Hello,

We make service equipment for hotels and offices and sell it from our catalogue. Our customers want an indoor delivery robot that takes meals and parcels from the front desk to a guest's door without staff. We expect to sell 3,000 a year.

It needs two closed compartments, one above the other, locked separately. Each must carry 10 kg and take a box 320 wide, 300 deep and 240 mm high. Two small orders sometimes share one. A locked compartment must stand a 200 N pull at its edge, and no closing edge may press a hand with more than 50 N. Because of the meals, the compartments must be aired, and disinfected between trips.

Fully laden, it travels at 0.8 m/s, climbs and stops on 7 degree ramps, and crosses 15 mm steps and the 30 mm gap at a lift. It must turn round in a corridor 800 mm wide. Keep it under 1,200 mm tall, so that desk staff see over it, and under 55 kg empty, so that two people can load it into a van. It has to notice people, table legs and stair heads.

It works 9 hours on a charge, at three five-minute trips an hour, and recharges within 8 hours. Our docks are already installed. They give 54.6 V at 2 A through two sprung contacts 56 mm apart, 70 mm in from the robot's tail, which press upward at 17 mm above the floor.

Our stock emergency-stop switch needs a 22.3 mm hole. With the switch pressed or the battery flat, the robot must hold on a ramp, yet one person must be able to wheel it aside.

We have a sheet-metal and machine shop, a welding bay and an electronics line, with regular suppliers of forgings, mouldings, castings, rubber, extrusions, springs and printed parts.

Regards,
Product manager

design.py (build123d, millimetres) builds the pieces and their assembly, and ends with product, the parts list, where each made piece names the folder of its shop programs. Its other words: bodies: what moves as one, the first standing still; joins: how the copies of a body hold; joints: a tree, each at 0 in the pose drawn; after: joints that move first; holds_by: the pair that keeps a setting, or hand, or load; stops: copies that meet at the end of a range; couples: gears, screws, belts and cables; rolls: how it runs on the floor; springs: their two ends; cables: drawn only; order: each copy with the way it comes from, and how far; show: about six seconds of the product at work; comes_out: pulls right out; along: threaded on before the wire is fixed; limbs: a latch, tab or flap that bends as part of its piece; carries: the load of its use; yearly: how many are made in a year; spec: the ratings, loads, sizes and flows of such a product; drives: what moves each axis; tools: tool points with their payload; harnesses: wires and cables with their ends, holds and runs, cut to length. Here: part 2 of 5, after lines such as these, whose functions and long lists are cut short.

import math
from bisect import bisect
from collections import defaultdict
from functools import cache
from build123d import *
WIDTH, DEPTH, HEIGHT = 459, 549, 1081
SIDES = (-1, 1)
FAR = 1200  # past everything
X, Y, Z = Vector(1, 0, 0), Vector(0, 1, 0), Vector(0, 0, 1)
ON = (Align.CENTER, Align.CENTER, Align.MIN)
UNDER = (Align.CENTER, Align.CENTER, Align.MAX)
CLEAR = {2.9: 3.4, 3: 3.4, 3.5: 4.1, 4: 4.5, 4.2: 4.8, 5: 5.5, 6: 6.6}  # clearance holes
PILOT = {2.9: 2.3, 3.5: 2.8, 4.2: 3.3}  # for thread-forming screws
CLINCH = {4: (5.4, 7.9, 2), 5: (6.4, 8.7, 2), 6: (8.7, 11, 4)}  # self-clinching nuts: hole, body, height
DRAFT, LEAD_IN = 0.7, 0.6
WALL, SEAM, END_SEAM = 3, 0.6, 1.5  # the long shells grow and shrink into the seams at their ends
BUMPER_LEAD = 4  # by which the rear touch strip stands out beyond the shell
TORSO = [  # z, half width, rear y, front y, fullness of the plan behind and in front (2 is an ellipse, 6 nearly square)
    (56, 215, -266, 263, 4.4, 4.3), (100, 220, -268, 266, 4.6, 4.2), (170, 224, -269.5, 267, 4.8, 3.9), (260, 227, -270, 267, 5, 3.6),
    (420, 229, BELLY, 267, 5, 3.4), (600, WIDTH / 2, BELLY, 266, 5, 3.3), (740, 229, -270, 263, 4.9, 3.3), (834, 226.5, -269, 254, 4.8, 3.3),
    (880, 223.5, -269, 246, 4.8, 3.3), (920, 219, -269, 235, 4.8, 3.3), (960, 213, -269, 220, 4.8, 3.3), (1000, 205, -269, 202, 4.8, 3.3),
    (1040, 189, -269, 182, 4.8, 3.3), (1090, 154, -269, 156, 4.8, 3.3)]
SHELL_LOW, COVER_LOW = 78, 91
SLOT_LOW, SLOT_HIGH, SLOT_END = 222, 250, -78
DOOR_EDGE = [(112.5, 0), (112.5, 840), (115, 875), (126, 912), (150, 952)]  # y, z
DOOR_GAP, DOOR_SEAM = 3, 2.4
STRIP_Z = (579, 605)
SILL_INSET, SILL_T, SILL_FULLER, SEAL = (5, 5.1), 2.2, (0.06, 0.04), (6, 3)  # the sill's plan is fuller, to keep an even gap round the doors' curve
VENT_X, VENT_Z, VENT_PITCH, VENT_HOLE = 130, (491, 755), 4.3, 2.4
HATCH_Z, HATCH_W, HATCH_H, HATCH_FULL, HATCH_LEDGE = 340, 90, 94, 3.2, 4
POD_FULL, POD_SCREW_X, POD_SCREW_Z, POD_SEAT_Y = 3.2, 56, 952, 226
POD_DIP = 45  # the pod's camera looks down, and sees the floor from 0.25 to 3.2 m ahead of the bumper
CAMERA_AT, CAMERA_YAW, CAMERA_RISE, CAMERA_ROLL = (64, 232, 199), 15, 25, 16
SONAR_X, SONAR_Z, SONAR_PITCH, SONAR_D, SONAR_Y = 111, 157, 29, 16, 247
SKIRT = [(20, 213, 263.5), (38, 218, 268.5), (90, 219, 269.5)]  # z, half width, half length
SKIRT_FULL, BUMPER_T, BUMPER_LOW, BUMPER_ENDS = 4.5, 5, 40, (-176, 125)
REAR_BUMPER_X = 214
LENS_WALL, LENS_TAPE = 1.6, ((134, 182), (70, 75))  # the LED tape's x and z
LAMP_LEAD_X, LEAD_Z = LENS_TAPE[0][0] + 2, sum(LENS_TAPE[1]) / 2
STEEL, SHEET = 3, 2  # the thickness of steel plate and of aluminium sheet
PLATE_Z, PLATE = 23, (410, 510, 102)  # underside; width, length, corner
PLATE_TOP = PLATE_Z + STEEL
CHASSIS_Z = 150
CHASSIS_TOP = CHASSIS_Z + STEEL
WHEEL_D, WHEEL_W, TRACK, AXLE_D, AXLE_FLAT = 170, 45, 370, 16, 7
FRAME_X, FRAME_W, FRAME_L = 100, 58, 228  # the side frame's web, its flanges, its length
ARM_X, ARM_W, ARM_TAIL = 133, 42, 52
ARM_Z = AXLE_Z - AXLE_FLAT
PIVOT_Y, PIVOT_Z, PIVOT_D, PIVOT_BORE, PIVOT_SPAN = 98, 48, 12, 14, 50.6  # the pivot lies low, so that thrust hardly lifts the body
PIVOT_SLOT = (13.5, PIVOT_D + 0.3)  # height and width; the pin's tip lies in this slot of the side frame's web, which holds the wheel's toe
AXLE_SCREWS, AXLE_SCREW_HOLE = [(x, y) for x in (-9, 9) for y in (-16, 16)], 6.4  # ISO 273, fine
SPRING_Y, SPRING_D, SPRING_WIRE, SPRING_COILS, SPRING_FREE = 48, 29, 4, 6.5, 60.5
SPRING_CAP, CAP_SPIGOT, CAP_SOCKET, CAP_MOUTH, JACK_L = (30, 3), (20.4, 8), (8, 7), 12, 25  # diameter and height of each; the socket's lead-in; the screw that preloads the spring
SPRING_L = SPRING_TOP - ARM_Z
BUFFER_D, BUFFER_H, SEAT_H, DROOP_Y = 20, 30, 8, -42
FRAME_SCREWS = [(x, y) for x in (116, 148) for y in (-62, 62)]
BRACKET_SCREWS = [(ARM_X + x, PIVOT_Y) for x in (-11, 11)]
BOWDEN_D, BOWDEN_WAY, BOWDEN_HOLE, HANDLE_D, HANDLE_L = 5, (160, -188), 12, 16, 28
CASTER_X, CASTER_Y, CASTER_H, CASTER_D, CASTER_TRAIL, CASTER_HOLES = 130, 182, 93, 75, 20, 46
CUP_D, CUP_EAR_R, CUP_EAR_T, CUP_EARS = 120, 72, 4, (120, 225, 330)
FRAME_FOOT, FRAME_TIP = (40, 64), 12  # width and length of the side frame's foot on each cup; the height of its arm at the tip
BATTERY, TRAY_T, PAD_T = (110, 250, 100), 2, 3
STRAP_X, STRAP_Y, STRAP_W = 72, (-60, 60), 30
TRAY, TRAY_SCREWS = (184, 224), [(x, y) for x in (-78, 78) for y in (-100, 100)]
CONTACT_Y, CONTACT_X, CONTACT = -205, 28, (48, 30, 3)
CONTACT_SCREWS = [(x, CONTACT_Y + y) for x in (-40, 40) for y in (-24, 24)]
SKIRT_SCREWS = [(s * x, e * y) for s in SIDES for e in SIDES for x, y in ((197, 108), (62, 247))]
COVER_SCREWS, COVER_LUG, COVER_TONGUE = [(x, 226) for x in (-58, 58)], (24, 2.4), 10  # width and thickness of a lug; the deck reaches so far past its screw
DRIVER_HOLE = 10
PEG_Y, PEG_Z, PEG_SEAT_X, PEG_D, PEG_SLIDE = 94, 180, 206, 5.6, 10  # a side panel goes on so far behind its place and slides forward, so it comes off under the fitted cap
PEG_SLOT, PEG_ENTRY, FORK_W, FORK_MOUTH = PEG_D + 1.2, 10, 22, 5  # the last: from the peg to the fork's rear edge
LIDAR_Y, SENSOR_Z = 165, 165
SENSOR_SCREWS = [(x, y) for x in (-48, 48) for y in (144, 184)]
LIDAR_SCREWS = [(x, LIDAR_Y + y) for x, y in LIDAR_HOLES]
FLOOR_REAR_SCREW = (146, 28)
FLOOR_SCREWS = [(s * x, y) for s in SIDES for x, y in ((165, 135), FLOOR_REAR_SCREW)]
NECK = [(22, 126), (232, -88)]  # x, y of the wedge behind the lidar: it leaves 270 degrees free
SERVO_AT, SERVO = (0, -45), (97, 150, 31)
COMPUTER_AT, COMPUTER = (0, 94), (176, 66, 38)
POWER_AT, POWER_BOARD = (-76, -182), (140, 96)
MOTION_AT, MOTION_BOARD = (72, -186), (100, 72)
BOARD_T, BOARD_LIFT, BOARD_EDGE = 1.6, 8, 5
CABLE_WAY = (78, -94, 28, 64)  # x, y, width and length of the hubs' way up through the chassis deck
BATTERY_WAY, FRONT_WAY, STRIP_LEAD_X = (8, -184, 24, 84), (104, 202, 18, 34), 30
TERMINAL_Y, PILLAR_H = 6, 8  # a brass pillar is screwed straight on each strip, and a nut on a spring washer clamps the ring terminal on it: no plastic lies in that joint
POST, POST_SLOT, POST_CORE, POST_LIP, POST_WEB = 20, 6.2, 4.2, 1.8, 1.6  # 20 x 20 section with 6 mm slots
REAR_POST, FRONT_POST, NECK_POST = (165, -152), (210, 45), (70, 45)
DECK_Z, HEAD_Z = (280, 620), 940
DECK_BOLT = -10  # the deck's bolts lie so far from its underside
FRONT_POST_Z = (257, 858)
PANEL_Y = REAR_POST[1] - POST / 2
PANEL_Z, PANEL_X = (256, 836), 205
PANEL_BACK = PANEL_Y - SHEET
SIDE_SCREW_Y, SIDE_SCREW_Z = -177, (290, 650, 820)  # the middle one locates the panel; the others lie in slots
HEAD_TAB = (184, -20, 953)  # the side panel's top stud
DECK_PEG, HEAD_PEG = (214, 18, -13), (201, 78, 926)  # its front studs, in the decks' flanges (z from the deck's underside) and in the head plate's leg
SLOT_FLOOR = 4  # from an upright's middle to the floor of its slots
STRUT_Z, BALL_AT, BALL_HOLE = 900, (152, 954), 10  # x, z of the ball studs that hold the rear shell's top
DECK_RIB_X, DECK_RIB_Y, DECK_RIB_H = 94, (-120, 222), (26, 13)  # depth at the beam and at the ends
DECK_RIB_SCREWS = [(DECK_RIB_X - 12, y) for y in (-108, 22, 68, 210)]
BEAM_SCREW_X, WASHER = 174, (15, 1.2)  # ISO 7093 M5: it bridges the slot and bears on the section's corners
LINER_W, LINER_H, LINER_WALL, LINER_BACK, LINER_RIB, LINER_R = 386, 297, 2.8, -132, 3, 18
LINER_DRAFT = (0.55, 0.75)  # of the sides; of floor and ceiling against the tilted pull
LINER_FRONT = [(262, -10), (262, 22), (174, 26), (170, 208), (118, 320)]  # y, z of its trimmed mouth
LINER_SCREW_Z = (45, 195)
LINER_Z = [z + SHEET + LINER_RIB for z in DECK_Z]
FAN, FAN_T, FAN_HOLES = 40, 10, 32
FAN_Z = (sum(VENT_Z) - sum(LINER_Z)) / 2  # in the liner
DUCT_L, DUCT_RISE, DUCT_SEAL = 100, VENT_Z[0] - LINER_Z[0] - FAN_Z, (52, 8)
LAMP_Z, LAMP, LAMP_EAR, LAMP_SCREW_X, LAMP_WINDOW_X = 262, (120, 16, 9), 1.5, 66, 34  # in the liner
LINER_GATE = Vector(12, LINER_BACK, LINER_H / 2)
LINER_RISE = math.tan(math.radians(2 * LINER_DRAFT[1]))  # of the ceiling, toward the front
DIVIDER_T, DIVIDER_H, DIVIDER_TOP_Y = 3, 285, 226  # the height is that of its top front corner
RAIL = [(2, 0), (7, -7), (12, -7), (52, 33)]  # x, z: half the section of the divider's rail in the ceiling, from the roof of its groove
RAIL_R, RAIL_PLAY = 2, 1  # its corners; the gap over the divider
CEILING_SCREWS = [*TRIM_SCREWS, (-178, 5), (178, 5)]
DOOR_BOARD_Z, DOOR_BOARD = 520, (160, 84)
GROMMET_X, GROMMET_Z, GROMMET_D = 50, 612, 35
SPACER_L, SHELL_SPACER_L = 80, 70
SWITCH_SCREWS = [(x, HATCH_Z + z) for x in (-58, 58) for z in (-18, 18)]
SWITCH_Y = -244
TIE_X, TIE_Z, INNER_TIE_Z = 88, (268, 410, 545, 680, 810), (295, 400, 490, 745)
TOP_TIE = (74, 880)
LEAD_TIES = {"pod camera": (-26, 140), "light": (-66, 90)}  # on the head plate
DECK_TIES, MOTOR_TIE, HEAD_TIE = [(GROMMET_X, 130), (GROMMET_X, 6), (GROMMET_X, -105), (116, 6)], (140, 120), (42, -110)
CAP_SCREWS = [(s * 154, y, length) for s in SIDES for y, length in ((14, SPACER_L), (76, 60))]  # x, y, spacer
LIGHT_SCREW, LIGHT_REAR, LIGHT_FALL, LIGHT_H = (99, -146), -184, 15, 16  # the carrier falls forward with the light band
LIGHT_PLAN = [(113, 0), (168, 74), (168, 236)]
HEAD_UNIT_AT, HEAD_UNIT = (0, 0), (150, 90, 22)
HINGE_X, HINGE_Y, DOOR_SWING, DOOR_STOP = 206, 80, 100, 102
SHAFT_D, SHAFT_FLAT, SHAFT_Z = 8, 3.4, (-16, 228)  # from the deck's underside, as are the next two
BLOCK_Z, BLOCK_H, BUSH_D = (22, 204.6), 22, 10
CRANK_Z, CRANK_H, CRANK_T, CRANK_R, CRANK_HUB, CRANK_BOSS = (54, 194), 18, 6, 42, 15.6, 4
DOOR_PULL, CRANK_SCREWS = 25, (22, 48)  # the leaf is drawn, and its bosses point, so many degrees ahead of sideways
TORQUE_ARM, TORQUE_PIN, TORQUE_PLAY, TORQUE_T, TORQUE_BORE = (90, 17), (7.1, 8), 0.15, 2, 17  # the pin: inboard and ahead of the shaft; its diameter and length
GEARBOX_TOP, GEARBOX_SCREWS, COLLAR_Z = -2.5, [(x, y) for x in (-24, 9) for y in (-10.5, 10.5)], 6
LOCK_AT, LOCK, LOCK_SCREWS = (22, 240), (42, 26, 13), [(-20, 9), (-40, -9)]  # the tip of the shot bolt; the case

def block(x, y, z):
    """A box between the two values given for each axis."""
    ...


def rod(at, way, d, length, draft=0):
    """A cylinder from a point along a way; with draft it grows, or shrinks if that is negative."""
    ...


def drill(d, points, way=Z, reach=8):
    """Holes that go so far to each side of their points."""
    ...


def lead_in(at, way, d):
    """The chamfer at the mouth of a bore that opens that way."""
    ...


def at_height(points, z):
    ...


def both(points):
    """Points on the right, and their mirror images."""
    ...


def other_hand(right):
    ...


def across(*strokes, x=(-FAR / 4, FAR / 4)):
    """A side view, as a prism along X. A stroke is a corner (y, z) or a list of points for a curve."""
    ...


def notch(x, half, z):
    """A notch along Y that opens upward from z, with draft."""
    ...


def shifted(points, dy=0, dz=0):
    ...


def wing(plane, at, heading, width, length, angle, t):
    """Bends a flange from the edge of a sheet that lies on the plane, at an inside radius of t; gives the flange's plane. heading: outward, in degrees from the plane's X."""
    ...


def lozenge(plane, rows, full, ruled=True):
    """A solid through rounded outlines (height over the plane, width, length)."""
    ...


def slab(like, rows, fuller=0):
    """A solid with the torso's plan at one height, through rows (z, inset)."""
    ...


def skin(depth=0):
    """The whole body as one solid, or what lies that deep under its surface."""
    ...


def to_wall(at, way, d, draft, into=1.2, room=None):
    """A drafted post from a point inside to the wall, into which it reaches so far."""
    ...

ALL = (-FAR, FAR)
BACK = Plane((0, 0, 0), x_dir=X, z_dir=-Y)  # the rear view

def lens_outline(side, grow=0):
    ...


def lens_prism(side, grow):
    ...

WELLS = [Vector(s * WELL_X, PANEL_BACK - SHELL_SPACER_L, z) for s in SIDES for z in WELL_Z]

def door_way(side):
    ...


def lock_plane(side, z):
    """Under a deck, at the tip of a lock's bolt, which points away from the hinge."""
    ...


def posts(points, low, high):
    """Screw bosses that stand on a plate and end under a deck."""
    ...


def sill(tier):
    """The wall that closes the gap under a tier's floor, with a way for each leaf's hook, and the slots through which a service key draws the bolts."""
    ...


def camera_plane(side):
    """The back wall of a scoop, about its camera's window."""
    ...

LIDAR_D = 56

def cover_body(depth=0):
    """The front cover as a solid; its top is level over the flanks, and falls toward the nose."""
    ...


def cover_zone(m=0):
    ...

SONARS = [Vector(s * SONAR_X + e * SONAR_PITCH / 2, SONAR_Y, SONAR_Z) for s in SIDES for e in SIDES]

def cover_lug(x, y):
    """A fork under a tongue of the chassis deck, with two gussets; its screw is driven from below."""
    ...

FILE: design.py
def make_front_cover():
    with BuildPart() as cover:
        add(cover_body())
        add(cover_body(WALL), mode=Mode.SUBTRACT)
        add(cover_zone(), mode=Mode.INTERSECT)
        add([cover_lug(*p) & skin(WALL / 2) for p in COVER_SCREWS])
        # sockets for the ultrasonic transducers
        add([to_wall(p, Y, SONAR_D + 4, DRAFT) for p in SONARS])
        add([rod(p, Y, SONAR_D + 0.1, 30, 0.5) for p in SONARS], mode=Mode.SUBTRACT)
        # camera windows
        for s in SIDES:
            with BuildSketch(camera_plane(s)):
                SlotOverall(38, 11)
            extrude(amount=5, dir=Y, both=True, mode=Mode.SUBTRACT)
    return cover.part


def wedge(rows):
    """The wedge behind the lidar, through rows (z, how far its edge is moved forward)."""
    corners = [(-x, y) for x, y in NECK[::-1]] + NECK
    return Solid.make_loft([Wire.make_polygon([(x, y + dy, z) for x, y in corners] + [(s * NECK[1][0], -300, z) for s in (1, -1)]) for z, dy in rows], True)


def make_slot_floor():
    """The floor of the lidar's slot, with the wall that closes it behind."""
    low, top = SLOT_LOW - 2.5, SLOT_HIGH - 0.5
    with BuildPart() as floor:
        add(block(ALL, (-100, LIDAR_Y - SEAM), (low, SLOT_LOW)))
        add(wedge([(SLOT_LOW, 3.8), (top, 3.2)]))
        add(wedge([(low - 1, 0.6), (top + 1, 0)]), mode=Mode.SUBTRACT)
        add(slab(SLOT_LOW, [(low - 1, WALL + 1.6), (top + 1, WALL + 2)]), mode=Mode.INTERSECT)
        add([block((s * (200 - SEAM), s * FAR), (DOOR_EDGE[0][0] - DOOR_GAP, FAR), ALL) for s in SIDES], mode=Mode.SUBTRACT)
        drill(LIDAR_D + 2, [(0, LIDAR_Y, SLOT_LOW)])
        # screw wells down to the chassis deck
        feet = at_height(FLOOR_SCREWS, CHASSIS_TOP)
        add([rod(p, Z, 14, low - CHASSIS_TOP + 1, 1) for p in feet])
        add([rod(p + Z * 3, Z, 10, 80, 1) for p in feet], mode=Mode.SUBTRACT)
        drill(CLEAR[4], feet)
    return floor.part


def make_slot_ceiling():
    top = SLOT_HIGH + 2.5
    with BuildPart() as ceiling:
        add(slab(DECK_Z[0], [(SLOT_HIGH, WALL + 1.5), (top, WALL + 1.6)], SILL_FULLER[0]))
        add(wedge([(SLOT_HIGH - 1, -2), (top + 1, -1.8)]), mode=Mode.SUBTRACT)
        sill(0)
        posts(CEILING_SCREWS, top, DECK_Z[0])
    return ceiling.part


def skirt_body(grow=0, low=SKIRT[0][0], high=SKIRT[-1][0] + 2):
    """The skirt's outline, grown by so much, between two heights."""
    rows = []
    for z in sorted({low, high, min(max(SKIRT[1][0], low), high)}):
        a, b = SKIRT[:2] if z < SKIRT[1][0] else SKIRT[1:]
        rows.append((z, *(2 * (a[i] + (b[i] - a[i]) * (z - a[0]) / (b[0] - a[0]) + grow) for i in (1, 2))))
    return lozenge(Plane.XY, rows, SKIRT_FULL)


def skirt_band(inner, outer, low, high):
    return skirt_body(outer, low, high) - skirt_body(inner, low - 1, high + 1)


def skirt_zone(m=0):
    """The skirt stands higher in front, and has a notch for the lead of each corner lamp and touch strip."""
    rear, front, step = SHELL_LOW - END_SEAM - m, COVER_LOW - SEAM - m, BUMPER_ENDS[1]
    notches = [notch(x, 4 + m, LEAD_Z - 3 - m) for x in (STRIP_LEAD_X, -LAMP_LEAD_X, LAMP_LEAD_X)]
    return across((-300, -10), (300, -10), (300, front), (step + m, front), (step - 12 + m, rear), (-300, rear)) - notches


SKIRT_OPENING, SKIRT_WHEELS = (378, 478, 88), (TRACK + WHEEL_W + 6, 160, 6)


def make_skirt():
    with BuildPart() as skirt:
        add(skirt_body())
        add(skirt_body(-WALL, PLATE_Z, 100), mode=Mode.SUBTRACT)
        add(skirt_zone(), mode=Mode.INTERSECT)
        # a flange lies under the base plate
        with BuildSketch():
            RectangleRounded(*SKIRT_OPENING)
            RectangleRounded(*SKIRT_WHEELS)
            with GridLocations(2 * CASTER_X, 2 * CASTER_Y, 2, 2):
                Circle(CUP_D / 2)
            with Locations(*CORNERS), Locations(*CUP_SCREWS):
                Circle(6)  # clears the heads of the caster cups' screws
        extrude(amount=PLATE_Z + 0.5, mode=Mode.SUBTRACT)
        drill(CLEAR[4], at_height(SKIRT_SCREWS, PLATE_Z))
    return skirt.part


def make_touch_strip(end):
    """A rubber safety edge with its switch tape inside, bought moulded to the skirt's curve; the rear one fills out to the plan of the shell above it."""
    (_, half, length), edge = SKIRT[2], BUMPER_ENDS[end > 0]
    with BuildPart() as strip:
        if end > 0:
            add(skirt_band(0, BUMPER_T, BUMPER_LOW, COVER_LOW - 1))
            add(lozenge(Plane.XY, [(z, 2 * (half + g), 2 * (length + g)) for z, g in ((BUMPER_LOW - 1, 0), (COVER_LOW, 40))], SKIRT_FULL), mode=Mode.INTERSECT)
            add(across((edge - 12, 0), (edge - 12, SHELL_LOW - 2), (edge + 1, COVER_LOW), (FAR, COVER_LOW), (FAR, 0)), mode=Mode.INTERSECT)
        else:
            rows = [(BUMPER_LOW, 2 * half + 2, 2 * length + 2), *((z, WIDTH + BUMPER_LEAD, DEPTH) for z in (BUMPER_LOW + 14, SHELL_LOW - 2))]
            add(lozenge(Plane.XY, rows, max(row[4] for row in TORSO)) - skirt_body(0, BUMPER_LOW - 1, SHELL_LOW))
            add(block((-REAR_BUMPER_X, REAR_BUMPER_X), (edge, -FAR), ALL), mode=Mode.INTERSECT)
        add([lens_prism(s, SEAM) for s in SIDES], mode=Mode.SUBTRACT)
    return strip.part


def lens_body(side, depth=0):
    """A corner lens as a solid, or what lies that deep under its face and rim."""
    with BuildPart() as body:
        add(skirt_band(-depth, BUMPER_T - depth, BUMPER_LOW, COVER_LOW))
        extrude(BACK.offset(205) * lens_outline(side, 0.3 - depth), amount=72, dir=-Y, taper=DRAFT, mode=Mode.INTERSECT)
    return body.part


def make_lens(side):
    """A hollow cap over its LED tape."""
    with BuildPart() as lens:
        add(lens_body(side))
        add(lens_body(side, LENS_WALL), mode=Mode.SUBTRACT)
    return lens.part


@cache
def make_right_lens():
    return make_lens(1)


def make_left_lens():
    return other_hand(make_right_lens())


def make_corner_lamp(side):
    """Flexible LED tape, stuck on the skirt's outside, so that it shines out through its lens."""
    with BuildPart() as lamp:
        add(skirt_band(0, 1.6, BUMPER_LOW, COVER_LOW))
        add(block([side * x for x in LENS_TAPE[0]], (-FAR, 0), LENS_TAPE[1]), mode=Mode.INTERSECT)
    return lamp.part


# ================================================================ chassis

CORNERS = [Pos(s * CASTER_X, e * CASTER_Y) * Rot(0, 0, turn) for s, e, turn in ((1, 1, 0), (-1, 1, 90), (-1, -1, 180), (1, -1, 270))]
CUP_SCREWS = [Vector(CUP_EAR_R, 0).rotate(Axis.Z, a) for a in CUP_EARS]
CASTER_SCREWS = [(x * CASTER_HOLES / 2, y * CASTER_HOLES / 2) for x in SIDES for y in SIDES]
STRAP_SCREWS = both([(STRAP_X, y) for y in STRAP_Y])
SERVO_SCREWS = [(SERVO_AT[0] + x, SERVO_AT[1] + e * (SERVO[1] / 2 - 5)) for x in (-30, 30) for e in SIDES]
COMPUTER_SCREWS = both([(40, COMPUTER_AT[1] + y) for y in (-20, 20)])  # from below, through the battery's opening
DECK_SCREWS = FRAME_SCREWS + [(ARM_X, e * PIVOT_Y) for e in SIDES]
DECK_NUTS = SERVO_SCREWS + FLOOR_SCREWS
WHEEL_NOTCH = (TRACK / 2 - WHEEL_W / 2 - 4, 85)


def moved(place, points):
    return [(place * Pos(Vector(p))).position for p in points]


def board_holes(size, at=(0, 0)):
    return [(at[0] + s * (size[0] / 2 - BOARD_EDGE), at[1] + e * (size[1] / 2 - BOARD_EDGE)) for s in SIDES for e in SIDES]


def wheel_notches():
    with Locations(*both([(WHEEL_NOTCH[0] + 50, 0)])):
        RectangleRounded(100, 2 * WHEEL_NOTCH[1], 8, mode=Mode.SUBTRACT)


def tie_bridges(points):
    """Two slots for a cable tie, at each point of a bundle that runs along the sketch's Y."""
    with Locations(*points), GridLocations(10, 0, 2, 1):
        SlotOverall(7, 3, rotation=90, mode=Mode.SUBTRACT)


def fork_middle(peg_y):
    return peg_y - FORK_MOUTH + FORK_W / 2


def forks(points):
    """Slots across X, open backward with a lead-in, for the side panels' pegs."""
    half = [(4.5, PEG_SLOT / 2), (1.5 - FORK_MOUTH, PEG_SLOT / 2), (-1 - FORK_MOUTH, PEG_SLOT / 2 + 2.5)]
    add([across(*shifted(half + [(u, -v) for u, v in half[::-1]], y, z), x=(x - 5, x + 5)) for x, y, z in points], mode=Mode.SUBTRACT)


def keyhole():
    """For a side panel's stud, which enters behind its place; the sketch's X is forward."""
    with BuildSketch() as outline:
        with Locations((1 - PEG_SLIDE / 2, 0)):
            SlotCenterToCenter(PEG_SLIDE, PEG_SLOT)
        with Locations((-PEG_SLIDE, 0)):
            Circle(PEG_ENTRY / 2)
    return outline.sketch


def make_base_plate():
    with BuildPart() as plate:
        with BuildSketch():
            RectangleRounded(*PLATE)
            wheel_notches()
            with Locations(*CORNERS):
                Circle(CUP_D / 2 - 1, mode=Mode.SUBTRACT)
            with Locations((0, CONTACT_Y)):
                RectangleRounded(104, 26, 6, mode=Mode.SUBTRACT)
            # the battery comes out downward on its tray, with its straps and its lead
            RectangleRounded(BATTERY[0] + 6, BATTERY[1] + 12, 3, mode=Mode.SUBTRACT)
            with Locations(*[(0, y) for y in STRAP_Y]):
                RectangleRounded(2 * STRAP_X + 24, STRAP_W + 4, 3, mode=Mode.SUBTRACT)
            with Locations((BATTERY_LEAD.X, BATTERY_LEAD.Y)):
                SlotOverall(46, 24, rotation=90, mode=Mode.SUBTRACT)
        extrude(amount=STEEL)
        drill(CLINCH[4][0], SKIRT_SCREWS + CONTACT_SCREWS)
        drill(CLINCH[5][0], TRAY_SCREWS)
        drill(CLEAR[5], both(FRAME_SCREWS) + [p for place in CORNERS for p in moved(place, CUP_SCREWS)])
        drill(9, both([(ARM_X, DROOP_Y)]))
        drill(11, both(BRACKET_SCREWS))
        drill(DRIVER_HOLE, COVER_SCREWS + SENSOR_SCREWS)
    return plate.part


CUP_H, CUP_BOSS = CASTER_H - PLATE_TOP, 10
CUP_TOP, CUP_CROWN = CUP_H + CUP_BOSS, Vector(0, 0, CUP_H)
FOOT_SCREWS = [(CASTER_X, e * CASTER_Y) for e in SIDES]


def make_caster_cup(tapped=True):
    with BuildPart() as cup:
        add(rod((0, 0, 0), Z, CUP_D + 6, CUP_H + 4, -2))
        fillet(cup.edges().group_by(Axis.Z)[-1], 12)
        for ear, angle in zip(CUP_SCREWS, CUP_EARS):
            with BuildSketch():
                with Locations(ear * (1 - 8 / CUP_EAR_R)):
                    SlotCenterToCenter(16, 16, rotation=angle)
            extrude(amount=CUP_EAR_T, taper=3)
            add(rod(ear, Z, 12, CUP_BOSS, -3))
        add([rod(p, Z, 13, CUP_BOSS - 3, -3) for p in at_height([*CASTER_SCREWS, CUP_CROWN], CUP_H + 3)])
        with BuildSketch():
            with Locations((-CUP_D / 2, 0)):
                Rectangle(6.6, 18)  # a pad for the gate
        extrude(amount=3, taper=2)
        room = rod((0, 0, 0), Z, CUP_D, CUP_H, -2)
        add(room.fillet(9, room.edges().group_by(Axis.Z)[-1]), mode=Mode.SUBTRACT)
        add([rod(p, Z, 5, CUP_BOSS) if tapped else rod(p, Z, 4, CUP_BOSS, -3) for p in (*CUP_SCREWS, CUP_CROWN)], mode=Mode.SUBTRACT)
        add([rod(p, Z, 6, CUP_BOSS) if tapped else rod(p, Z, 4.6, CUP_BOSS, -3) for p in at_height(CASTER_SCREWS, CUP_H)], mode=Mode.SUBTRACT)
    return cup.part


def make_side_frame():
    """A channel that carries one drive module, and stands on a caster's cup by an arm at each end; both ends are alike, so it serves both sides."""
    height, bend = CHASSIS_Z - PLATE_TOP, 2 * STEEL
    web = Plane((FRAME_X, 0, height / 2), x_dir=Y, z_dir=X)
    ends = lambda points, z: [(x, e * y, z) for x, y in points for e in SIDES]
    top, under, tip = height / 2 - bend, CUP_TOP + bend - height / 2, CASTER_Y + FRAME_FOOT[1] / 2
    with BuildPart() as frame:
        with BuildSketch(web) as outline:
            Rectangle(FRAME_L, 2 * top)
            Polygon((-tip, under), (tip, under), (tip, under + FRAME_TIP), (FRAME_L / 2, top), (-FRAME_L / 2, top), (-tip, under + FRAME_TIP), align=None)
            fillet(outline.vertices().group_by(Axis.Y)[1].sort_by(Axis.X)[1:3] + outline.vertices().group_by(Axis.Y)[2], 8)
            RectangleRounded(76, 76, 14, mode=Mode.SUBTRACT)
            with Locations(*both([(PIVOT_Y, PIVOT_Z - PLATE_TOP - height / 2)])):
                SlotOverall(*PIVOT_SLOT, rotation=90, mode=Mode.SUBTRACT)
        extrude(amount=STEEL)
        for e in SIDES:
            wing(web, (0, e * top), e * 90, FRAME_L, FRAME_W - bend, 90, STEEL)
            wing(web, (e * CASTER_Y, under), -90, FRAME_FOOT[1], FRAME_FOOT[0] - bend, 90, STEEL)
        drill(CLINCH[5][0], at_height(FRAME_SCREWS, 0) + at_height(DECK_SCREWS, height))
        drill(CLEAR[5], ends(BRACKET_SCREWS, 0) + at_height(FOOT_SCREWS, CUP_TOP))
        drill(CLINCH[6][0], ends([(ARM_X, SPRING_Y)], height) + [(ARM_X, 0, height)])
        drill(6, ends([(ARM_X, DROOP_Y)], 0))
        drill(10, ends([FLOOR_REAR_SCREW], height))  # clears a nut under the chassis deck
    return frame.part


def make_pivot_bracket():
    """Stands on the side frame's lower flange, at z = 0."""
    rise, half, length = PIVOT_Z - PLATE_TOP - STEEL, PIVOT_SPAN / 2 - 2 * STEEL, FRAME_L - 2 * PIVOT_Y
    with BuildPart() as bracket:
        Box(2 * half, length, STEEL, align=ON)
        for s in SIDES:
            wing(Plane.XY, (s * half, 0), 90 - s * 90, length, rise + 8, 90, STEEL)
        fillet(bracket.edges().filter_by(Axis.X).group_by(Axis.Z)[-1], 12)
        drill(PIVOT_D, [(0, 0, rise)], X, 40)
        drill(CLINCH[5][0], [(x - ARM_X, y - PIVOT_Y) for x, y in BRACKET_SCREWS])
    return bracket.part


def make_swing_arm():
    """A channel, open downward; the origin lies on the axle's flat."""
    half, nose, drop = ARM_W / 2 - 2 * STEEL, PIVOT_Y + 12, ARM_Z - PIVOT_Z
    with BuildPart() as arm:
        add(block((-half, half), (-ARM_TAIL, nose), (-STEEL, 0)))
        for s in SIDES:
            wing(Plane.XY.offset(-STEEL), (s * half, (nose - ARM_TAIL) / 2), 90 - s * 90, nose + ARM_TAIL, drop + 6, -90, STEEL)
        fillet(arm.edges().filter_by(Axis.X).group_by(Axis.Z)[0].group_by(Axis.Y)[-1], 12)
        add(across((-ARM_TAIL - 1, -20), (10, -20), (PIVOT_Y - 4, -drop - 13), (-ARM_TAIL - 1, -drop - 13)), mode=Mode.SUBTRACT)
        drill(PIVOT_BORE, [(0, PIVOT_Y, -drop)], X, 40)
        drill(AXLE_SCREW_HOLE, AXLE_SCREWS, reach=4)
        drill(CLINCH[6][0], [(0, SPRING_Y)])
    return arm.part


AXLE_BLOCK, AXLE_NIP = (38, 48, 20), 0.3


def axle_block_section():
    """Its jaws stand off the arm, so that the screws squeeze the axle."""
    with BuildSketch() as section:
        with Locations((0, AXLE_FLAT - AXLE_NIP - AXLE_BLOCK[2] / 2)):
            RectangleRounded(*AXLE_BLOCK[1:], 2)
        with Locations((0, AXLE_D / 2)):
            SlotCenterToCenter(AXLE_D, AXLE_D, rotation=90, mode=Mode.SUBTRACT)
    return section.sketch


def make_axle_block():
    with BuildPart() as clamp:
        extrude(Plane.YZ * axle_block_section(), amount=AXLE_BLOCK[0] / 2, both=True)
        drill(6, AXLE_SCREWS, reach=20)
    return clamp.part


PIN_D, PIN_HEAD, PIN_L, PIN_GROOVE = PIVOT_D - 0.05, (16, 2.5), 60, (9, 1.15)  # the groove of DIN 6799
PIN_GRIP = PIVOT_SPAN + 0.5


def make_pivot_pin():
    with BuildPart() as pin:
        Cylinder(PIN_HEAD[0] / 2, PIN_HEAD[1], align=UNDER)
        Cylinder(PIN_D / 2, PIN_L, align=ON)
        chamfer(pin.edges().sort_by(Axis.Z)[-1], 0.6)
        groove = (0, 0, PIN_GRIP)
        add(rod(groove, Z, PIN_HEAD[0], PIN_GROOVE[1]) - rod(groove, Z, *PIN_GROOVE), mode=Mode.SUBTRACT)
    return pin.part


def make_spring():
    with BuildPart() as spring:
        Cylinder(SPRING_D / 2, SPRING_L, align=ON)
        Hole(SPRING_D / 2 - SPRING_WIRE)
    return spring.part


def make_spring_cap():
    """Its top lies on z = 0. It rides in on the free spring, and rocks on the tip of the screw that then presses it down."""
    with BuildPart() as cap:
        Cylinder(SPRING_CAP[0] / 2, SPRING_CAP[1], align=UNDER)
        Cylinder(CAP_SPIGOT[0] / 2, SPRING_CAP[1] + CAP_SPIGOT[1], align=UNDER)
        chamfer(cap.edges().sort_by(Axis.Z)[0], LEAD_IN)
        CounterSinkHole(CAP_SOCKET[0] / 2, CAP_MOUTH / 2, CAP_SOCKET[1], 90)
    return cap.part

def make_battery_tray():
    """Screwed under the base plate's opening."""
    half = BATTERY[1] / 2
    with BuildPart() as tray:
        with BuildSketch():
            Rectangle(BATTERY[0] - 10, 2 * half)
            RectangleRounded(*TRAY, 8)
        extrude(amount=TRAY_T)
        for e in SIDES:
            wing(Plane.XY, (0, e * half), e * 90, BATTERY[0] - 10, 20, 90, TRAY_T)
        drill(CLINCH[4][0], STRAP_SCREWS)
        drill(CLEAR[5], TRAY_SCREWS)
    return tray.part


def hat(span, height, width, foot, t=SHEET):
    """A hat of sheet that stands on z = 0; span and height are its outer sizes."""
    top, half = Plane.XY.offset(height - t), span / 2 - 2 * t
    add(block((-half, half), (-width / 2, width / 2), (height - t, height)))
    for s in SIDES:
        leg = wing(top, (s * half, 0), 90 - s * 90, width, height - 4 * t, -90, t)
        wing(leg, (0, height - 4 * t), 90, width, foot, 90, t)


STRAP_H = BATTERY[2] + 0.7 * PAD_T + SHEET  # it squeezes the pad


def make_battery_strap():
    with BuildPart() as strap:
        hat(BATTERY[0] + 2 * SHEET + 1, STRAP_H, STRAP_W, 22)
        drill(CLEAR[4], both([(STRAP_X, 0)]))
    return strap.part


def make_battery_pad():
    with BuildPart() as pad:
        Box(BATTERY[0] - 10, 28, PAD_T, align=ON)
    return pad.part


STRIP_SCREWS, SUNK_HEAD = [(-15, 0), (15, 0)], 6.72  # the head of ISO 10642 M3
TERMINALS = both([(CONTACT_X, CONTACT_Y + TERMINAL_Y)])


def make_contact_block():
    """Lies under the base plate, at z = 0; a ridge parts the two strips."""
    with BuildPart() as insulator:
        with BuildSketch():
            RectangleRounded(112, 62, 6)
        extrude(amount=-WALL, taper=1)
        with BuildSketch(Plane.XY.offset(-WALL)):
            RectangleRounded(2.6, 36, 1)
        extrude(amount=-2.5, taper=2)
        drill(CLEAR[4], [(x, y - CONTACT_Y) for x, y in CONTACT_SCREWS])
        drill(CLEAR[3], both([(CONTACT_X + x, y) for x, y in STRIP_SCREWS]))
        drill(8, both([(CONTACT_X, TERMINAL_Y)]))
    return insulator.part


def make_contact_strip():
    """Its top, at z = 0, faces the dock's sprung contact."""
    with BuildPart() as strip:
        with BuildSketch():
            RectangleRounded(*CONTACT[:2], 4)
        extrude(amount=-CONTACT[2])
        with Locations(*STRIP_SCREWS, (0, -TERMINAL_Y)):
            CounterSinkHole(CLEAR[3] / 2, SUNK_HEAD / 2, counter_sink_angle=90)
    return strip.part


def make_chassis_deck():
    tab, fork = PEG_SEAT_X - 2 * STEEL, PEG_Z - CHASSIS_Z
    with BuildPart() as deck:
        with BuildSketch():
            with Locations((0, -8)):
                RectangleRounded(2 * tab - 8, 472, 96)
            wheel_notches()
            with Locations(*COVER_SCREWS):
                RectangleRounded(COVER_LUG[0] + 4, 2 * COVER_TONGUE, 4)
            with Locations(*both([(tab - 5, fork_middle(PEG_Y))])):
                Rectangle(10, FORK_W)
            for x, y, width, length in (*both([CABLE_WAY]), BATTERY_WAY, FRONT_WAY):
                with Locations((x, y)):
                    SlotOverall(length, width, rotation=90, mode=Mode.SUBTRACT)
        extrude(amount=STEEL)
        for s in SIDES:
            wing(Plane.XY, (s * tab, fork_middle(PEG_Y)), 90 - s * 90, FORK_W, fork + 9 - 2 * STEEL, 90, STEEL)
        drill(CLEAR[5], both([*DECK_SCREWS, REAR_POST, NECK_POST]))
        drill(13, both([(ARM_X, SPRING_Y), (ARM_X, 0)]))
        drill(BOWDEN_HOLE, both([BOWDEN_WAY]))
        drill(CLINCH[4][0], DECK_NUTS + COVER_SCREWS)
        drill(CLEAR[4], COMPUTER_SCREWS + SENSOR_SCREWS)
        drill(3, board_holes(POWER_BOARD, POWER_AT) + board_holes(MOTION_BOARD, MOTION_AT))
        forks(both([(PEG_SEAT_X, PEG_Y, fork)]))
    return deck.part


CAMERA = (50, 14, 18)  # width, height, depth
camera_back = lambda side: camera_plane(side).offset(-WALL - 0.5 - CAMERA[2])
CAMERA_SCREWS = [(-16, 0), (16, 0)]


def make_sensor_bracket():
    """Carries the lidar level, and the two stereo cameras on leaning tabs."""
    lean = math.radians(CAMERA_RISE)
    base, tabs = Plane.XY.offset(SENSOR_Z), []
    for s in SIDES:
        back = camera_back(s)
        out = Y.rotate(Axis.Z, -s * CAMERA_YAW)
        up = (back.origin.Z - SENSOR_Z - 2 * SHEET * (1 + math.sin(lean))) / math.cos(lean)
        root = back.origin + out * (up * math.sin(lean) - 2 * SHEET * math.cos(lean))
        tabs.append((Vector(root.X, root.Y), out.cross(Z) * 22, up))
    (left, a, _), (right, b, _) = tabs
    with BuildPart() as bracket:
        with BuildSketch(base):
            Polygon((-58, LIDAR_Y - 32), (58, LIDAR_Y - 32), right + b - Y * 8, right + b, right - b, right - b - Y * 8, left + a - Y * 8, left + a, left - a, left - a - Y * 8, align=None)
        extrude(amount=SHEET)
        for s, (root, _, up) in zip(SIDES, tabs):
            wing(base, root, 90 - s * CAMERA_YAW, 44, up + 10, 90 + CAMERA_RISE, SHEET)
            drill(CLEAR[3], moved(camera_back(s).location, CAMERA_SCREWS), camera_back(s).z_dir, 4)
        drill(CLINCH[4][0], at_height(SENSOR_SCREWS, SENSOR_Z))
        drill(CLEAR[3], at_height(LIDAR_SCREWS, SENSOR_Z))
    return bracket.part


def make_board(size):
    with BuildPart() as board:
        with BuildSketch():
            RectangleRounded(*size, 3)
        extrude(amount=BOARD_T)
        drill(3.2, board_holes(size))
    return board.part


def make_power_board():
    return make_board(POWER_BOARD)


def make_motion_board():
    return make_board(MOTION_BOARD)


def make_door_board():
    return make_board(DOOR_BOARD)


# ================================================================ body


@cache
def post_section():
    with BuildSketch() as section:
        RectangleRounded(POST, POST, 1.5)
        Circle(POST_CORE / 2, mode=Mode.SUBTRACT)
        lip, web = POST / 2 - POST_LIP, POST_WEB * math.sqrt(2)
        half = [(11, POST_SLOT / 2), (lip, POST_SLOT / 2), (lip, 5.2), (5.2 + web, 5.2), (SLOT_FLOOR, SLOT_FLOOR - web)]
        with PolarLocations(0, 4):
            Polygon(*half, *[(x, -y) for x, y in half[::-1]], align=None, mode=Mode.SUBTRACT)
    return section.sketch


POST_THREAD = 16
BEAM_Z, BEAM_L = DECK_Z[0] - POST, 2 * FRONT_POST[0] - POST
POSTS = {  # length, tapped ends (0 below, 1 above), cross holes (way, d, z)
    "rear": (HEAD_Z - CHASSIS_TOP, (0, 1), [(Y, CLEAR[5], z + DECK_BOLT - CHASSIS_TOP) for z in DECK_Z] + [(Y, CLEAR[4.2], a + b - CHASSIS_TOP) for a in LINER_Z for b in LINER_SCREW_Z]),
    "front": (FRONT_POST_Z[1] - FRONT_POST_Z[0], (1,), [(X, CLEAR[5], z + DECK_BOLT - FRONT_POST_Z[0]) for z in DECK_Z] + [(Y, CLEAR[5], a + b + BLOCK_H / 2 - FRONT_POST_Z[0]) for a in DECK_Z for b in BLOCK_Z]),
    "neck": (BEAM_Z - CHASSIS_TOP, (0, 1), []),
    "beam": (BEAM_L, (0, 1), [(Y, CLEAR[5], BEAM_L / 2 + s * NECK_POST[0]) for s in SIDES])}


def make_post(length, tapped, holes):
    with BuildPart() as post:
        extrude(post_section(), amount=length)
        for end in tapped:
            drill(5, [(0, 0, end * length)], Z, POST_THREAD)
        for way, d, z in holes:
            drill(d, [(0, 0, z)], way, POST)
    return post.part


def make_rear_upright():
    return make_post(*POSTS["rear"])


def make_front_upright():
    return make_post(*POSTS["front"])


def make_neck_post():
    return make_post(*POSTS["neck"])


def make_cross_beam():
    return make_post(*POSTS["beam"])


DECK_SIDE, DECK_REAR = FRONT_POST[0] - POST / 2, REAR_POST[1] + POST / 2
BEAM_SCREWS, TORQUE_PINS = both([(BEAM_SCREW_X, FRONT_POST[1])]), both([(HINGE_X - TORQUE_ARM[0], HINGE_Y + TORQUE_ARM[1])])
DECK_LOCK_SCREWS = [p for s in SIDES for p in moved(lock_plane(s, 0).location, LOCK_SCREWS)]


def make_tier_deck():
    half, rear, flange_end = DECK_SIDE - 2 * SHEET, DECK_REAR + 2 * SHEET, FRONT_POST[1] - POST / 2 - 2
    flange, flange_y, flange_l = DECK_PEG[0] - 2 * SHEET, (flange_end + rear + 3) / 2, flange_end - rear - 3
    with BuildPart() as deck:
        with BuildSketch() as outline:
            with Locations((0, rear + 3)):
                Rectangle(2 * half, 247 - rear, align=(Align.CENTER, Align.MIN))
            fillet(outline.vertices().group_by(Axis.Y)[-1], 110)
            with Locations((0, flange_y)):
                Rectangle(2 * flange, flange_l)
            # notches for the screw heads of the door motors, which slide in sideways
            with Locations(*both([(half, HINGE_Y)])):
                RectangleRounded(38, 32, 3, mode=Mode.SUBTRACT)
            with Locations(*both([(REAR_POST[0], rear + 2)])):
                Rectangle(44, 4)
            tie_bridges([*both(DECK_TIES), *(Pos(p) * Rot(0, 0, 90) for p in both([MOTOR_TIE]))])
        extrude(amount=SHEET)
        for s in SIDES:
            wing(Plane.XY, (s * flange, flange_y), 90 - s * 90, flange_l, 21, -90, SHEET)
            wing(Plane.XY, (s * REAR_POST[0], rear), -90, 44, 18, -90, SHEET)
        for peg in both([DECK_PEG]):
            extrude(Plane(peg, x_dir=Y, z_dir=X) * keyhole(), amount=2 * SHEET, both=True, mode=Mode.SUBTRACT)
        drill(TORQUE_PIN[0], TORQUE_PINS)
        drill(CLINCH[5][0], both([(REAR_POST[0], DECK_REAR, DECK_BOLT)]), Y)
        drill(CLEAR[5], both([NECK_POST]))
        drill(CLEAR[3.5], CEILING_SCREWS)
        drill(CLEAR[4], BEAM_SCREWS + both(DECK_RIB_SCREWS))
        drill(CLEAR[3], DECK_LOCK_SCREWS)
    return deck.part


def rib_plane(side):
    return Plane((side * DECK_RIB_X, 0, 0), x_dir=-Y * side, z_dir=-X * side)


def make_deck_rib(side):
    """An angle under a deck, at z = 0, that carries its nose; the web passes under the cross beam."""
    (rear, front), (deep, shallow), web, top = DECK_RIB_Y, DECK_RIB_H, rib_plane(side), -2 * SHEET
    behind, ahead = (FRONT_POST[1] + e * (POST / 2 + 0.5) for e in SIDES)
    outline = [(rear, top), (behind, top), (behind, -POST - 0.3), (ahead, -POST - 0.3), (ahead, top), (front, top),
               (front, -shallow), (DOOR_EDGE[0][0] - 4, -shallow), (ahead + 15, -deep), (behind - 15, -deep), (behind - 55, -shallow), (rear, -shallow)]
    with BuildPart() as rib:
        with BuildSketch(web):
            Polygon(*[(-side * y, z) for y, z in outline[::side]], align=None)
        extrude(amount=SHEET)
        for a, b in ((rear, behind), (ahead, front)):
            wing(web, (-side * (a + b) / 2, top), 90, b - a, 15, 90, SHEET)
        drill(CLINCH[4][0], [(side * x, y) for x, y in DECK_RIB_SCREWS])
    return rib.part


def make_left_deck_rib():
    return make_deck_rib(-1)


def make_right_deck_rib():
    return make_deck_rib(1)


on_panel = lambda points, y=PANEL_BACK: [Vector(x, y, z) for x, z in points]
LINER_SCREWS = [both([(REAR_POST[0], a + b) for b in LINER_SCREW_Z]) for a in LINER_Z]
DOOR_BOARD_SCREWS = board_holes(DOOR_BOARD, (0, DOOR_BOARD_Z))
TIES = both([(TIE_X, z) for z in TIE_Z] + [(GROMMET_X, z) for z in INNER_TIE_Z] + [TOP_TIE])


def make_back_panel():
    (low, high), half = PANEL_Z, PANEL_X - 2 * SHEET
    face = BACK.offset(-PANEL_Y)
    with BuildPart() as panel:
        with BuildSketch(face):
            with Locations((0, (low + high) / 2)):
                Rectangle(2 * half, high - low)
            with Locations((0, high)):
                RectangleRounded(2 * TOP_TIE[0] + 28, 2 * (TOP_TIE[1] + 8 - high), 6)  # a tongue for the trunks' last ties
            with Locations(*both([(VENT_X, z + FAN_Z) for z in LINER_Z])):
                RectangleRounded(48, 56, 6, mode=Mode.SUBTRACT)  # for the ducts
            tie_bridges(TIES)
        extrude(amount=SHEET)
        for s in SIDES:
            wing(face, (s * half, (low + high) / 2), 90 - s * 90, high - low, 19, 90, SHEET)
        drill(CLEAR[5], on_panel(both([(REAR_POST[0], z + DECK_BOLT) for z in DECK_Z])), Y)
        drill(CLEAR[4.2], on_panel(LINER_SCREWS[0] + LINER_SCREWS[1]), Y)
        drill(CLINCH[4][0], on_panel([(p.X, p.Z) for p in WELLS] + SWITCH_SCREWS), Y)
        drill(4.2, on_panel(DOOR_BOARD_SCREWS), Y)
        drill(GROMMET_D, on_panel(both([(GROMMET_X, GROMMET_Z)])), Y)
        with BuildSketch(Plane.YZ):
            with Locations((SIDE_SCREW_Y, SIDE_SCREW_Z[1])):
                Circle(CLEAR[4] / 2)
            with Locations(*[(SIDE_SCREW_Y, z) for z in SIDE_SCREW_Z[::2]]):
                SlotOverall(CLEAR[4] + 3, CLEAR[4], rotation=90)
        extrude(amount=PANEL_X + 1, both=True, mode=Mode.SUBTRACT)
    return panel.part


SWITCH_RISE, SWITCH_X = PANEL_BACK - SWITCH_Y, 25


def make_switch_bracket():
    with BuildPart() as bracket:
        hat(92, SWITCH_RISE, 56, 19)
        with Locations((-SWITCH_X, 0, SWITCH_RISE)):
            Box(19.2, 12.9, 10, mode=Mode.SUBTRACT)
        drill(HANDLE_D + 0.2, [(0, 0, SWITCH_RISE)])
        drill(12.2, [(SWITCH_X, 0, SWITCH_RISE)])
        drill(CLEAR[4], [(x, z - HATCH_Z) for x, z in SWITCH_SCREWS])
    return bracket.part


HEAD_UNIT_SCREWS = both([(HEAD_UNIT[0] / 2 + 6, HEAD_UNIT_AT[1] + 34)])
LIGHT_SCREWS = both([LIGHT_SCREW])
HEAD_NUTS = [p[:2] for p in CAP_SCREWS] + HEAD_UNIT_SCREWS + LIGHT_SCREWS
POD_CAMERA_SCREWS, HEAD_LEG, HEAD_FOOT = both([(22.5, 7)]), 60, 24
POD_CAMERA_AT = Pos(0, POD_SEAT_Y - 2 * SHEET, HEAD_Z + 2 * SHEET) * Rot(-POD_DIP, 0, 0) * Plane((0, 2 * SHEET, 3), x_dir=-X, z_dir=Y).location


def make_head_plate():
    bend = 2 * SHEET
    half, tab, leg, nose = HEAD_TAB[0] - bend - 3, HEAD_TAB[0] - bend, HEAD_PEG[0] - bend, POD_SEAT_Y - bend
    tongue, drop, ahead = POD_SCREW_X + 8, HEAD_Z + SHEET - FRONT_POST_Z[1] - 2 * bend, (HEAD_LEG - HEAD_FOOT) / 2
    right = [(half, PANEL_Y), (half, 128), (110, 182), (tongue, 182), (tongue, nose)]
    with BuildPart() as plate:
        with BuildSketch():
            Polygon(*right, *[(-x, y) for x, y in right[::-1]], align=None)
            with Locations((0, fork_middle(HEAD_TAB[1]))):
                Rectangle(2 * tab, FORK_W)
            with Locations((0, FRONT_POST[1] + ahead)):
                Rectangle(2 * leg, HEAD_LEG)
            with Locations((0, PANEL_Y)):
                RectangleRounded(180, 76, 14, mode=Mode.SUBTRACT)  # the harness comes up here
            tie_bridges([*both([HEAD_TIE]), *LEAD_TIES.values()])
        extrude(amount=SHEET)
        for s in SIDES:
            wing(Plane.XY, (s * POD_SCREW_X, nose), 90, 16, 14, 90, SHEET)
            wing(Plane.XY, (s * POD_CAMERA_SCREWS[1][0], nose), 90, 24, 15, 90 - POD_DIP, SHEET)
            wing(Plane.XY, (s * BALL_AT[0], PANEL_Y), -90, 20, 20, 90, SHEET)
            wing(Plane.XY, (s * tab, fork_middle(HEAD_TAB[1])), 90 - s * 90, FORK_W, 18, 90, SHEET)
            side = wing(Plane.XY, (s * leg, FRONT_POST[1] + ahead), 90 - s * 90, HEAD_LEG, drop, -90, SHEET)
            wing(side, (s * ahead, drop), 90, HEAD_FOOT, 15, 90, SHEET)
        drill(CLEAR[5], both([REAR_POST, (*FRONT_POST, FRONT_POST_Z[1] - HEAD_Z)]))
        drill(CLINCH[4][0], HEAD_NUTS)
        forks(both([(*HEAD_TAB[:2], HEAD_TAB[2] - HEAD_Z)]))
        for peg in both([(*HEAD_PEG[:2], HEAD_PEG[2] - HEAD_Z)]):
            extrude(Plane(peg, x_dir=Y, z_dir=X) * keyhole(), amount=2 * SHEET, both=True, mode=Mode.SUBTRACT)
        drill(BALL_HOLE, both([(BALL_AT[0], PANEL_Y, BALL_AT[1] - HEAD_Z)]), Y)
        drill(CLEAR[3.5], both([(POD_SCREW_X, POD_SEAT_Y, POD_SCREW_Z - HEAD_Z)]), Y)
        drill(CLEAR[3], moved(Pos(0, 0, -HEAD_Z) * POD_CAMERA_AT, POD_CAMERA_SCREWS), Plane(POD_CAMERA_AT).z_dir, 4)
    return plate.part


LIGHT_Z = HEAD_Z + SHEET + SPACER_L
LIGHT = Plane(Pos(0, LIGHT_REAR, LIGHT_Z + 2 * SHEET) * Rot(-LIGHT_FALL, 0, 0) * Pos(0, -2 * SHEET, 0))  # through the carrier's lower edge
LIGHT_BACK = Plane(LIGHT.origin, x_dir=X, z_dir=LIGHT.y_dir)


def light_hoop(middle, t, low, high):
    """A band behind the light band whose middle lies so far outside the carrier's middle."""
    (rear, _), (wide, knee), (_, front) = LIGHT_PLAN
    turn, out = math.atan2(knee, wide - rear), middle - SHEET / 2
    with BuildPart() as hoop:
        with BuildSketch(LIGHT.offset(low)):
            with BuildLine():
                for grow in (out - t / 2, out + t / 2):
                    right = [(rear + grow * math.tan(turn / 2), -grow), (wide + grow, knee - grow * math.tan(math.pi / 4 - turn / 2)), (wide + grow, front)]
                    FilletPolyline(*[(-x, y) for x, y in right[::-1]], *right, radius=2 * SHEET + grow)
                for s in SIDES:
                    Line(*[(s * (wide + out + e * t / 2), front) for e in SIDES])
            make_face()
        extrude(amount=high - low, dir=LIGHT.z_dir)
    return hoop.part


def make_light_carrier():
    """Holds the LED tape behind the whole length of the light band."""
    with BuildPart() as carrier:
        add(light_hoop(0, SHEET, 0, LIGHT_H))
        for x, y in LIGHT_SCREWS:
            wing(LIGHT_BACK, (x, 0), 90, 14, y + 8 - LIGHT_REAR, 90 + LIGHT_FALL, SHEET)
        drill(CLEAR[4], at_height(LIGHT_SCREWS, LIGHT_Z))
    return carrier.part


def divider_top(y):
    return DIVIDER_H - LINER_RISE * (DIVIDER_TOP_Y - y)


def liner_body(depth=0):
    """A tier's box, open to the front, so deep under its outside; z = 0 is the floor's underside."""
    side = math.tan(math.radians(LINER_DRAFT[0]))
    with BuildPart() as body:
        for run in (depth, 410):
            w, h = LINER_W + 2 * (LINER_WALL + side * run), LINER_H + 2 * LINER_WALL + LINER_RISE * run
            with BuildSketch(BACK.offset(-LINER_BACK - run)):
                with Locations((0, h / 2)):
                    RectangleRounded(w - 2 * depth, h - 2 * depth, LINER_R + LINER_WALL - depth)
        loft(ruled=True)
        fillet(body.faces().sort_by(Axis.Y)[0].edges(), 10 - depth)
        # the ceiling dips into a hollow rail, whose groove guides the divider and keeps it down in the floor's groove
        with BuildSketch(BACK.offset(1 - LINER_BACK)) as rail:
            with Locations((0, LINER_WALL + divider_top(LINER_BACK - 1) + RAIL_PLAY)):
                Polygon(*RAIL, *((-x, z) for x, z in RAIL[::-1]), align=None)
            if depth < LINER_WALL:
                offset(amount=depth - LINER_WALL, kind=Kind.INTERSECTION)
            fillet(rail.vertices(), RAIL_R)
        extrude(amount=FAR, dir=(0, 1, LINER_RISE), mode=Mode.SUBTRACT)
        fillet(body.edges(Select.NEW).filter_by_position(Axis.Y, -FAR, DIVIDER_TOP_Y), LINER_WALL / 2)
    return body.part


def liner_zone(m=0):
    mouth = shifted(LINER_FRONT, -m, -m)
    zone = across(*mouth, (-200, mouth[-1][1]), (-200, mouth[0][1])) & slab(STRIP_Z[1], [(-20, 6 + m), (340, 6 + m)])
    ways = [(z - SHEET - LINER_RIB, CRANK_H / 2 + 1.5 + m) for z in CRANK_Z]
    return zone - [across((HINGE_Y - 12 - m, z - h), (300, z - h - 1), (300, z + h + 6), (HINGE_Y - 12 - m, z + h), x=(s * 150, s * 260)) for s in SIDES for z, h in ways]


FAN_SCREWS = [(x * FAN_HOLES / 2, y * FAN_HOLES / 2) for y in SIDES for x in SIDES]
LINER_STAND = LINER_BACK - DECK_REAR
LAMP_SEATS = both([(LAMP_SCREW_X, LINER_BACK - LAMP[2] + LAMP_EAR, LAMP_Z)])


def make_liner(drilled=True):
    with BuildPart() as liner:
        add(liner_body())
        add(liner_body(LINER_WALL), mode=Mode.SUBTRACT)
        # runners under the floor
        with BuildSketch(BACK.offset(-LINER_BACK - 12)):
            with Locations(*both([(x, 0.5) for x in (24, 96, 164)])):
                Polygon((-3, 0), (-0.5, -LINER_RIB - 0.5), (0.5, -LINER_RIB - 0.5), (3, 0), align=None)
        extrude(amount=-390)
        # grooves for the divider in the floor and the back
        with BuildSketch(BACK.offset(-LINER_BACK - 12)):
            with Locations(*both([(DIVIDER_T / 2 + 2.9, LINER_WALL - 0.5)])):
                Polygon((-3, 0), (3, 0), (0.5, 3.5), (-0.5, 3.5), align=None)
        extrude(amount=-390)
        with BuildSketch(BACK.offset(-LINER_BACK - 2)):
            with Locations(*both([(DIVIDER_T / 2 + 1.1, LINER_H / 2)])):
                Rectangle(1.8, LINER_H - 60)
        extrude(amount=-9, taper=1.5)
        add(liner_zone(), mode=Mode.INTERSECT)
        # bosses for the rear uprights
        seats = on_panel(both([(REAR_POST[0], z) for z in LINER_SCREW_Z]), DECK_REAR)
        add([rod(p, Y, 8.6, LINER_STAND + 1, 1.5) for p in seats])
        add([rod(p, Y, PILOT[4.2] + 0.1, LINER_STAND + 0.7, -1.3) for p in seats], mode=Mode.SUBTRACT)
        # collars, bosses and grilles for the fans
        fans = on_panel(both([(VENT_X, FAN_Z)]), DECK_REAR)
        screws = [p + Vector(x, 0, z) for p in fans for x, z in FAN_SCREWS]
        add([rod(p, Y, FAN, LINER_STAND + 1, 1.3) - rod(p, Y, FAN - 2.8, LINER_STAND + 1, -1.3) for p in fans])
        add([rod(p, Y, 6.4, LINER_STAND + 1, 1.5) for p in screws])
        add([rod(p, Y, PILOT[2.9], LINER_STAND, -1.3) for p in screws], mode=Mode.SUBTRACT)
        # bosses for the lamp
        add([rod(p, Y, 6.2, LAMP[2] - LAMP_EAR + 1, 1.5) for p in LAMP_SEATS])
        add([rod(p, Y, PILOT[2.9], LAMP[2] - LAMP_EAR + 1, -1.3) for p in LAMP_SEATS], mode=Mode.SUBTRACT)
        with BuildSketch(BACK.offset(-LINER_BACK)):
            with Locations(*both([(VENT_X, FAN_Z)])):
                for z, length in ((-12, 22), (-6, 31), (0, 34), (6, 31), (12, 22)):
                    with Locations((0, z)):
                        SlotOverall(length, 3.4)
            with Locations(*both([(LAMP_WINDOW_X, LAMP_Z)])):
                SlotOverall(40, 8)  # the lamp's windows
        extrude(amount=4, both=True, mode=Mode.SUBTRACT)
        if drilled:
            drill(6, [LINER_GATE], Y)  # where the sprue stood
    return liner.part


def make_divider():
    """Lies flat: x is the robot's y, and y its height over the tier's floor."""
    back = LINER_BACK + LINER_WALL + 0.3
    with BuildPart() as divider:
        with BuildSketch() as outline:
            Polygon((back, 0), (254, 0), (253, 120), (243, 212), (DIVIDER_TOP_Y, DIVIDER_H), (back, divider_top(back)), align=None)
            fillet(outline.vertices(), 9)
            with Locations((218, 140)):
                SlotOverall(80, 22, rotation=90, mode=Mode.SUBTRACT)  # grip
        extrude(amount=DIVIDER_T)
    return divider.part


def duct_body(depth=0, past=0):
    rings = [Wire.make_circle(FAN / 2 - depth - 1.4 * z / DUCT_L, Plane((0, DUCT_RISE * z / DUCT_L, z))) for z in (-past, DUCT_L + past)]
    return Solid.make_loft(rings, True)


def make_duct():
    """Leads a fan's air to its vent; turned over, it serves the upper tier."""
    axis = Vector(0, DUCT_RISE, DUCT_L) / DUCT_L
    with BuildPart() as duct:
        with BuildSketch():
            RectangleRounded(FAN + 4, FAN + 4, 4)
            with Locations(*[(x, y - axis.Y) for x, y in FAN_SCREWS[:2]]):
                Circle(1.9, mode=Mode.SUBTRACT)
        extrude(amount=2 * axis.length, dir=axis.normalized())
        add(duct_body(0.6))
        add(duct_body(2.2, 1), mode=Mode.SUBTRACT)
    return duct.part


def make_duct_seal():
    """A foam ring round the duct's mouth, into which the shell's collar sinks by a quarter."""
    with BuildPart() as seal:
        add(rod((0, DUCT_RISE, DUCT_L), -Z, *DUCT_SEAL))
        add(duct_body(0.6, 1), mode=Mode.SUBTRACT)
    return seal.part


# ================================================================ door drive

SHAFT_FIT, SHAFT_L = SHAFT_D - 0.04, SHAFT_Z[1] - SHAFT_Z[0]
SHAFT_FLATS = [(-1, COLLAR_Z - SHAFT_Z[0] + 4), *((z - SHAFT_Z[0] - 4, z - SHAFT_Z[0] + 4) for z in CRANK_Z)]


def make_door_shaft():
    with BuildPart() as shaft:
        Cylinder(SHAFT_FIT / 2, SHAFT_L, align=ON)
        chamfer(shaft.edges().filter_by(GeomType.CIRCLE), 0.5)
        add([block((SHAFT_FLAT, SHAFT_D), (-SHAFT_D, SHAFT_D), z) for z in SHAFT_FLATS], mode=Mode.SUBTRACT)
    return shaft.part


BLOCK_FOOT = Vector(FRONT_POST[0] - HINGE_X, FRONT_POST[1] + POST / 2 - HINGE_Y)
BLOCK_THREAD, BLOCK_DRILL = 12, 14.5
BLOCK_STOP = Vector(-14, CRANK_T / 2 + 3.5).rotate(Axis.Z, -DOOR_STOP)  # a cap screw's head stops a leaf that is pushed past its range, with up to 60 N at its edge


def bearing_block_section():
    x, y = BLOCK_FOOT.X, BLOCK_FOOT.Y
    with BuildSketch() as section:
        Circle(7.5)
        Polygon((x - POST / 2, y), (x + POST / 2, y), (x + POST / 2, -12), (BLOCK_STOP.X + 3.9, BLOCK_STOP.Y), (BLOCK_STOP.X - 2.5, BLOCK_STOP.Y + 3), (x - POST / 2, 3), align=None)
        with Locations(BLOCK_STOP):
            Circle(4)
        with Locations((x, y)):
            RectangleRounded(POST_SLOT - 0.2, 3, 0.5)  # a tongue in the upright's slot
    return section.sketch


def make_bearing_block():
    mouth = BLOCK_FOOT + Z * BLOCK_H / 2
    with BuildPart() as bearing:
        extrude(bearing_block_section(), amount=BLOCK_H)
        Hole(BUSH_D / 2)
        chamfer(bearing.edges().filter_by(GeomType.CIRCLE).filter_by(lambda e: abs(e.radius - BUSH_D / 2) < 0.01), 0.4)
        drill(4, [BLOCK_STOP], reach=BLOCK_H)
        drill(5, [mouth], Y, BLOCK_THREAD)
        drill(4.2, [mouth], Y, BLOCK_DRILL)
    return bearing.part


def make_cranked_arm(machined=True):
    """The crank passes round the side panel's edge as the leaf opens; turned over, it serves the left side."""
    lean, h = CRANK_H / 2 * math.tan(math.radians(1)), CRANK_H / 2
    way = door_way(1)
    along, knee, reach = Z.cross(way), Vector(0, CRANK_R), CRANK_SCREWS[1] + 6
    with BuildSketch() as section:
        half = [(CRANK_T / 2 - lean, -h), (CRANK_T / 2, 0), (CRANK_T / 2 - lean, h)]
        Polygon(*half, *[(-x, -y) for x, y in half], align=None)
    with BuildPart() as arm:
        for at, d in (((0, 0), CRANK_HUB), ((CRANK_BOSS, 0), CRANK_HUB), *((p, CRANK_T + 0.8) for p in ((-CRANK_R, 0), knee, knee + along * reach))):
            add([rod(at, Z * e, d, h, -1.5) for e in SIDES])
        extrude(Plane.YZ * section.sketch, amount=CRANK_R, dir=-X)
        revolve(Plane(knee, x_dir=Y, z_dir=X) * section.sketch, Axis.Z, 90)
        extrude(Plane(knee, x_dir=way, z_dir=along) * section.sketch, amount=reach, dir=along)
        if machined:
            Hole(SHAFT_D / 2)
            add([lead_in(Z * e * h, Z * e, SHAFT_D) for e in SIDES], mode=Mode.SUBTRACT)
            add(rod((0, 0, 0), X, 5, CRANK_HUB), mode=Mode.SUBTRACT)
            drill(CLEAR[3.5], [knee + along * s for s in CRANK_SCREWS], way, CRANK_T)
        else:
            add([rod((0, 0, 0), Z * e, SHAFT_D - 1.8, h, 3) for e in SIDES], mode=Mode.SUBTRACT)
    return arm.part


def torque_arm_outline():
    (reach, ahead), slot = TORQUE_ARM, (TORQUE_PIN[0] + TORQUE_PLAY) / 2
    prong = [(-reach - 9, 9.5), (-reach - 9, slot + 2), (-reach - 4, slot), (6 - reach, slot)]
    return [(-30, -16), (15, -16), (15, 16), (-30, ahead + 9.5), *((x, ahead + y) for x, y in prong), *((x, ahead - y) for x, y in prong[::-1]), (-30, ahead - 9.5)]
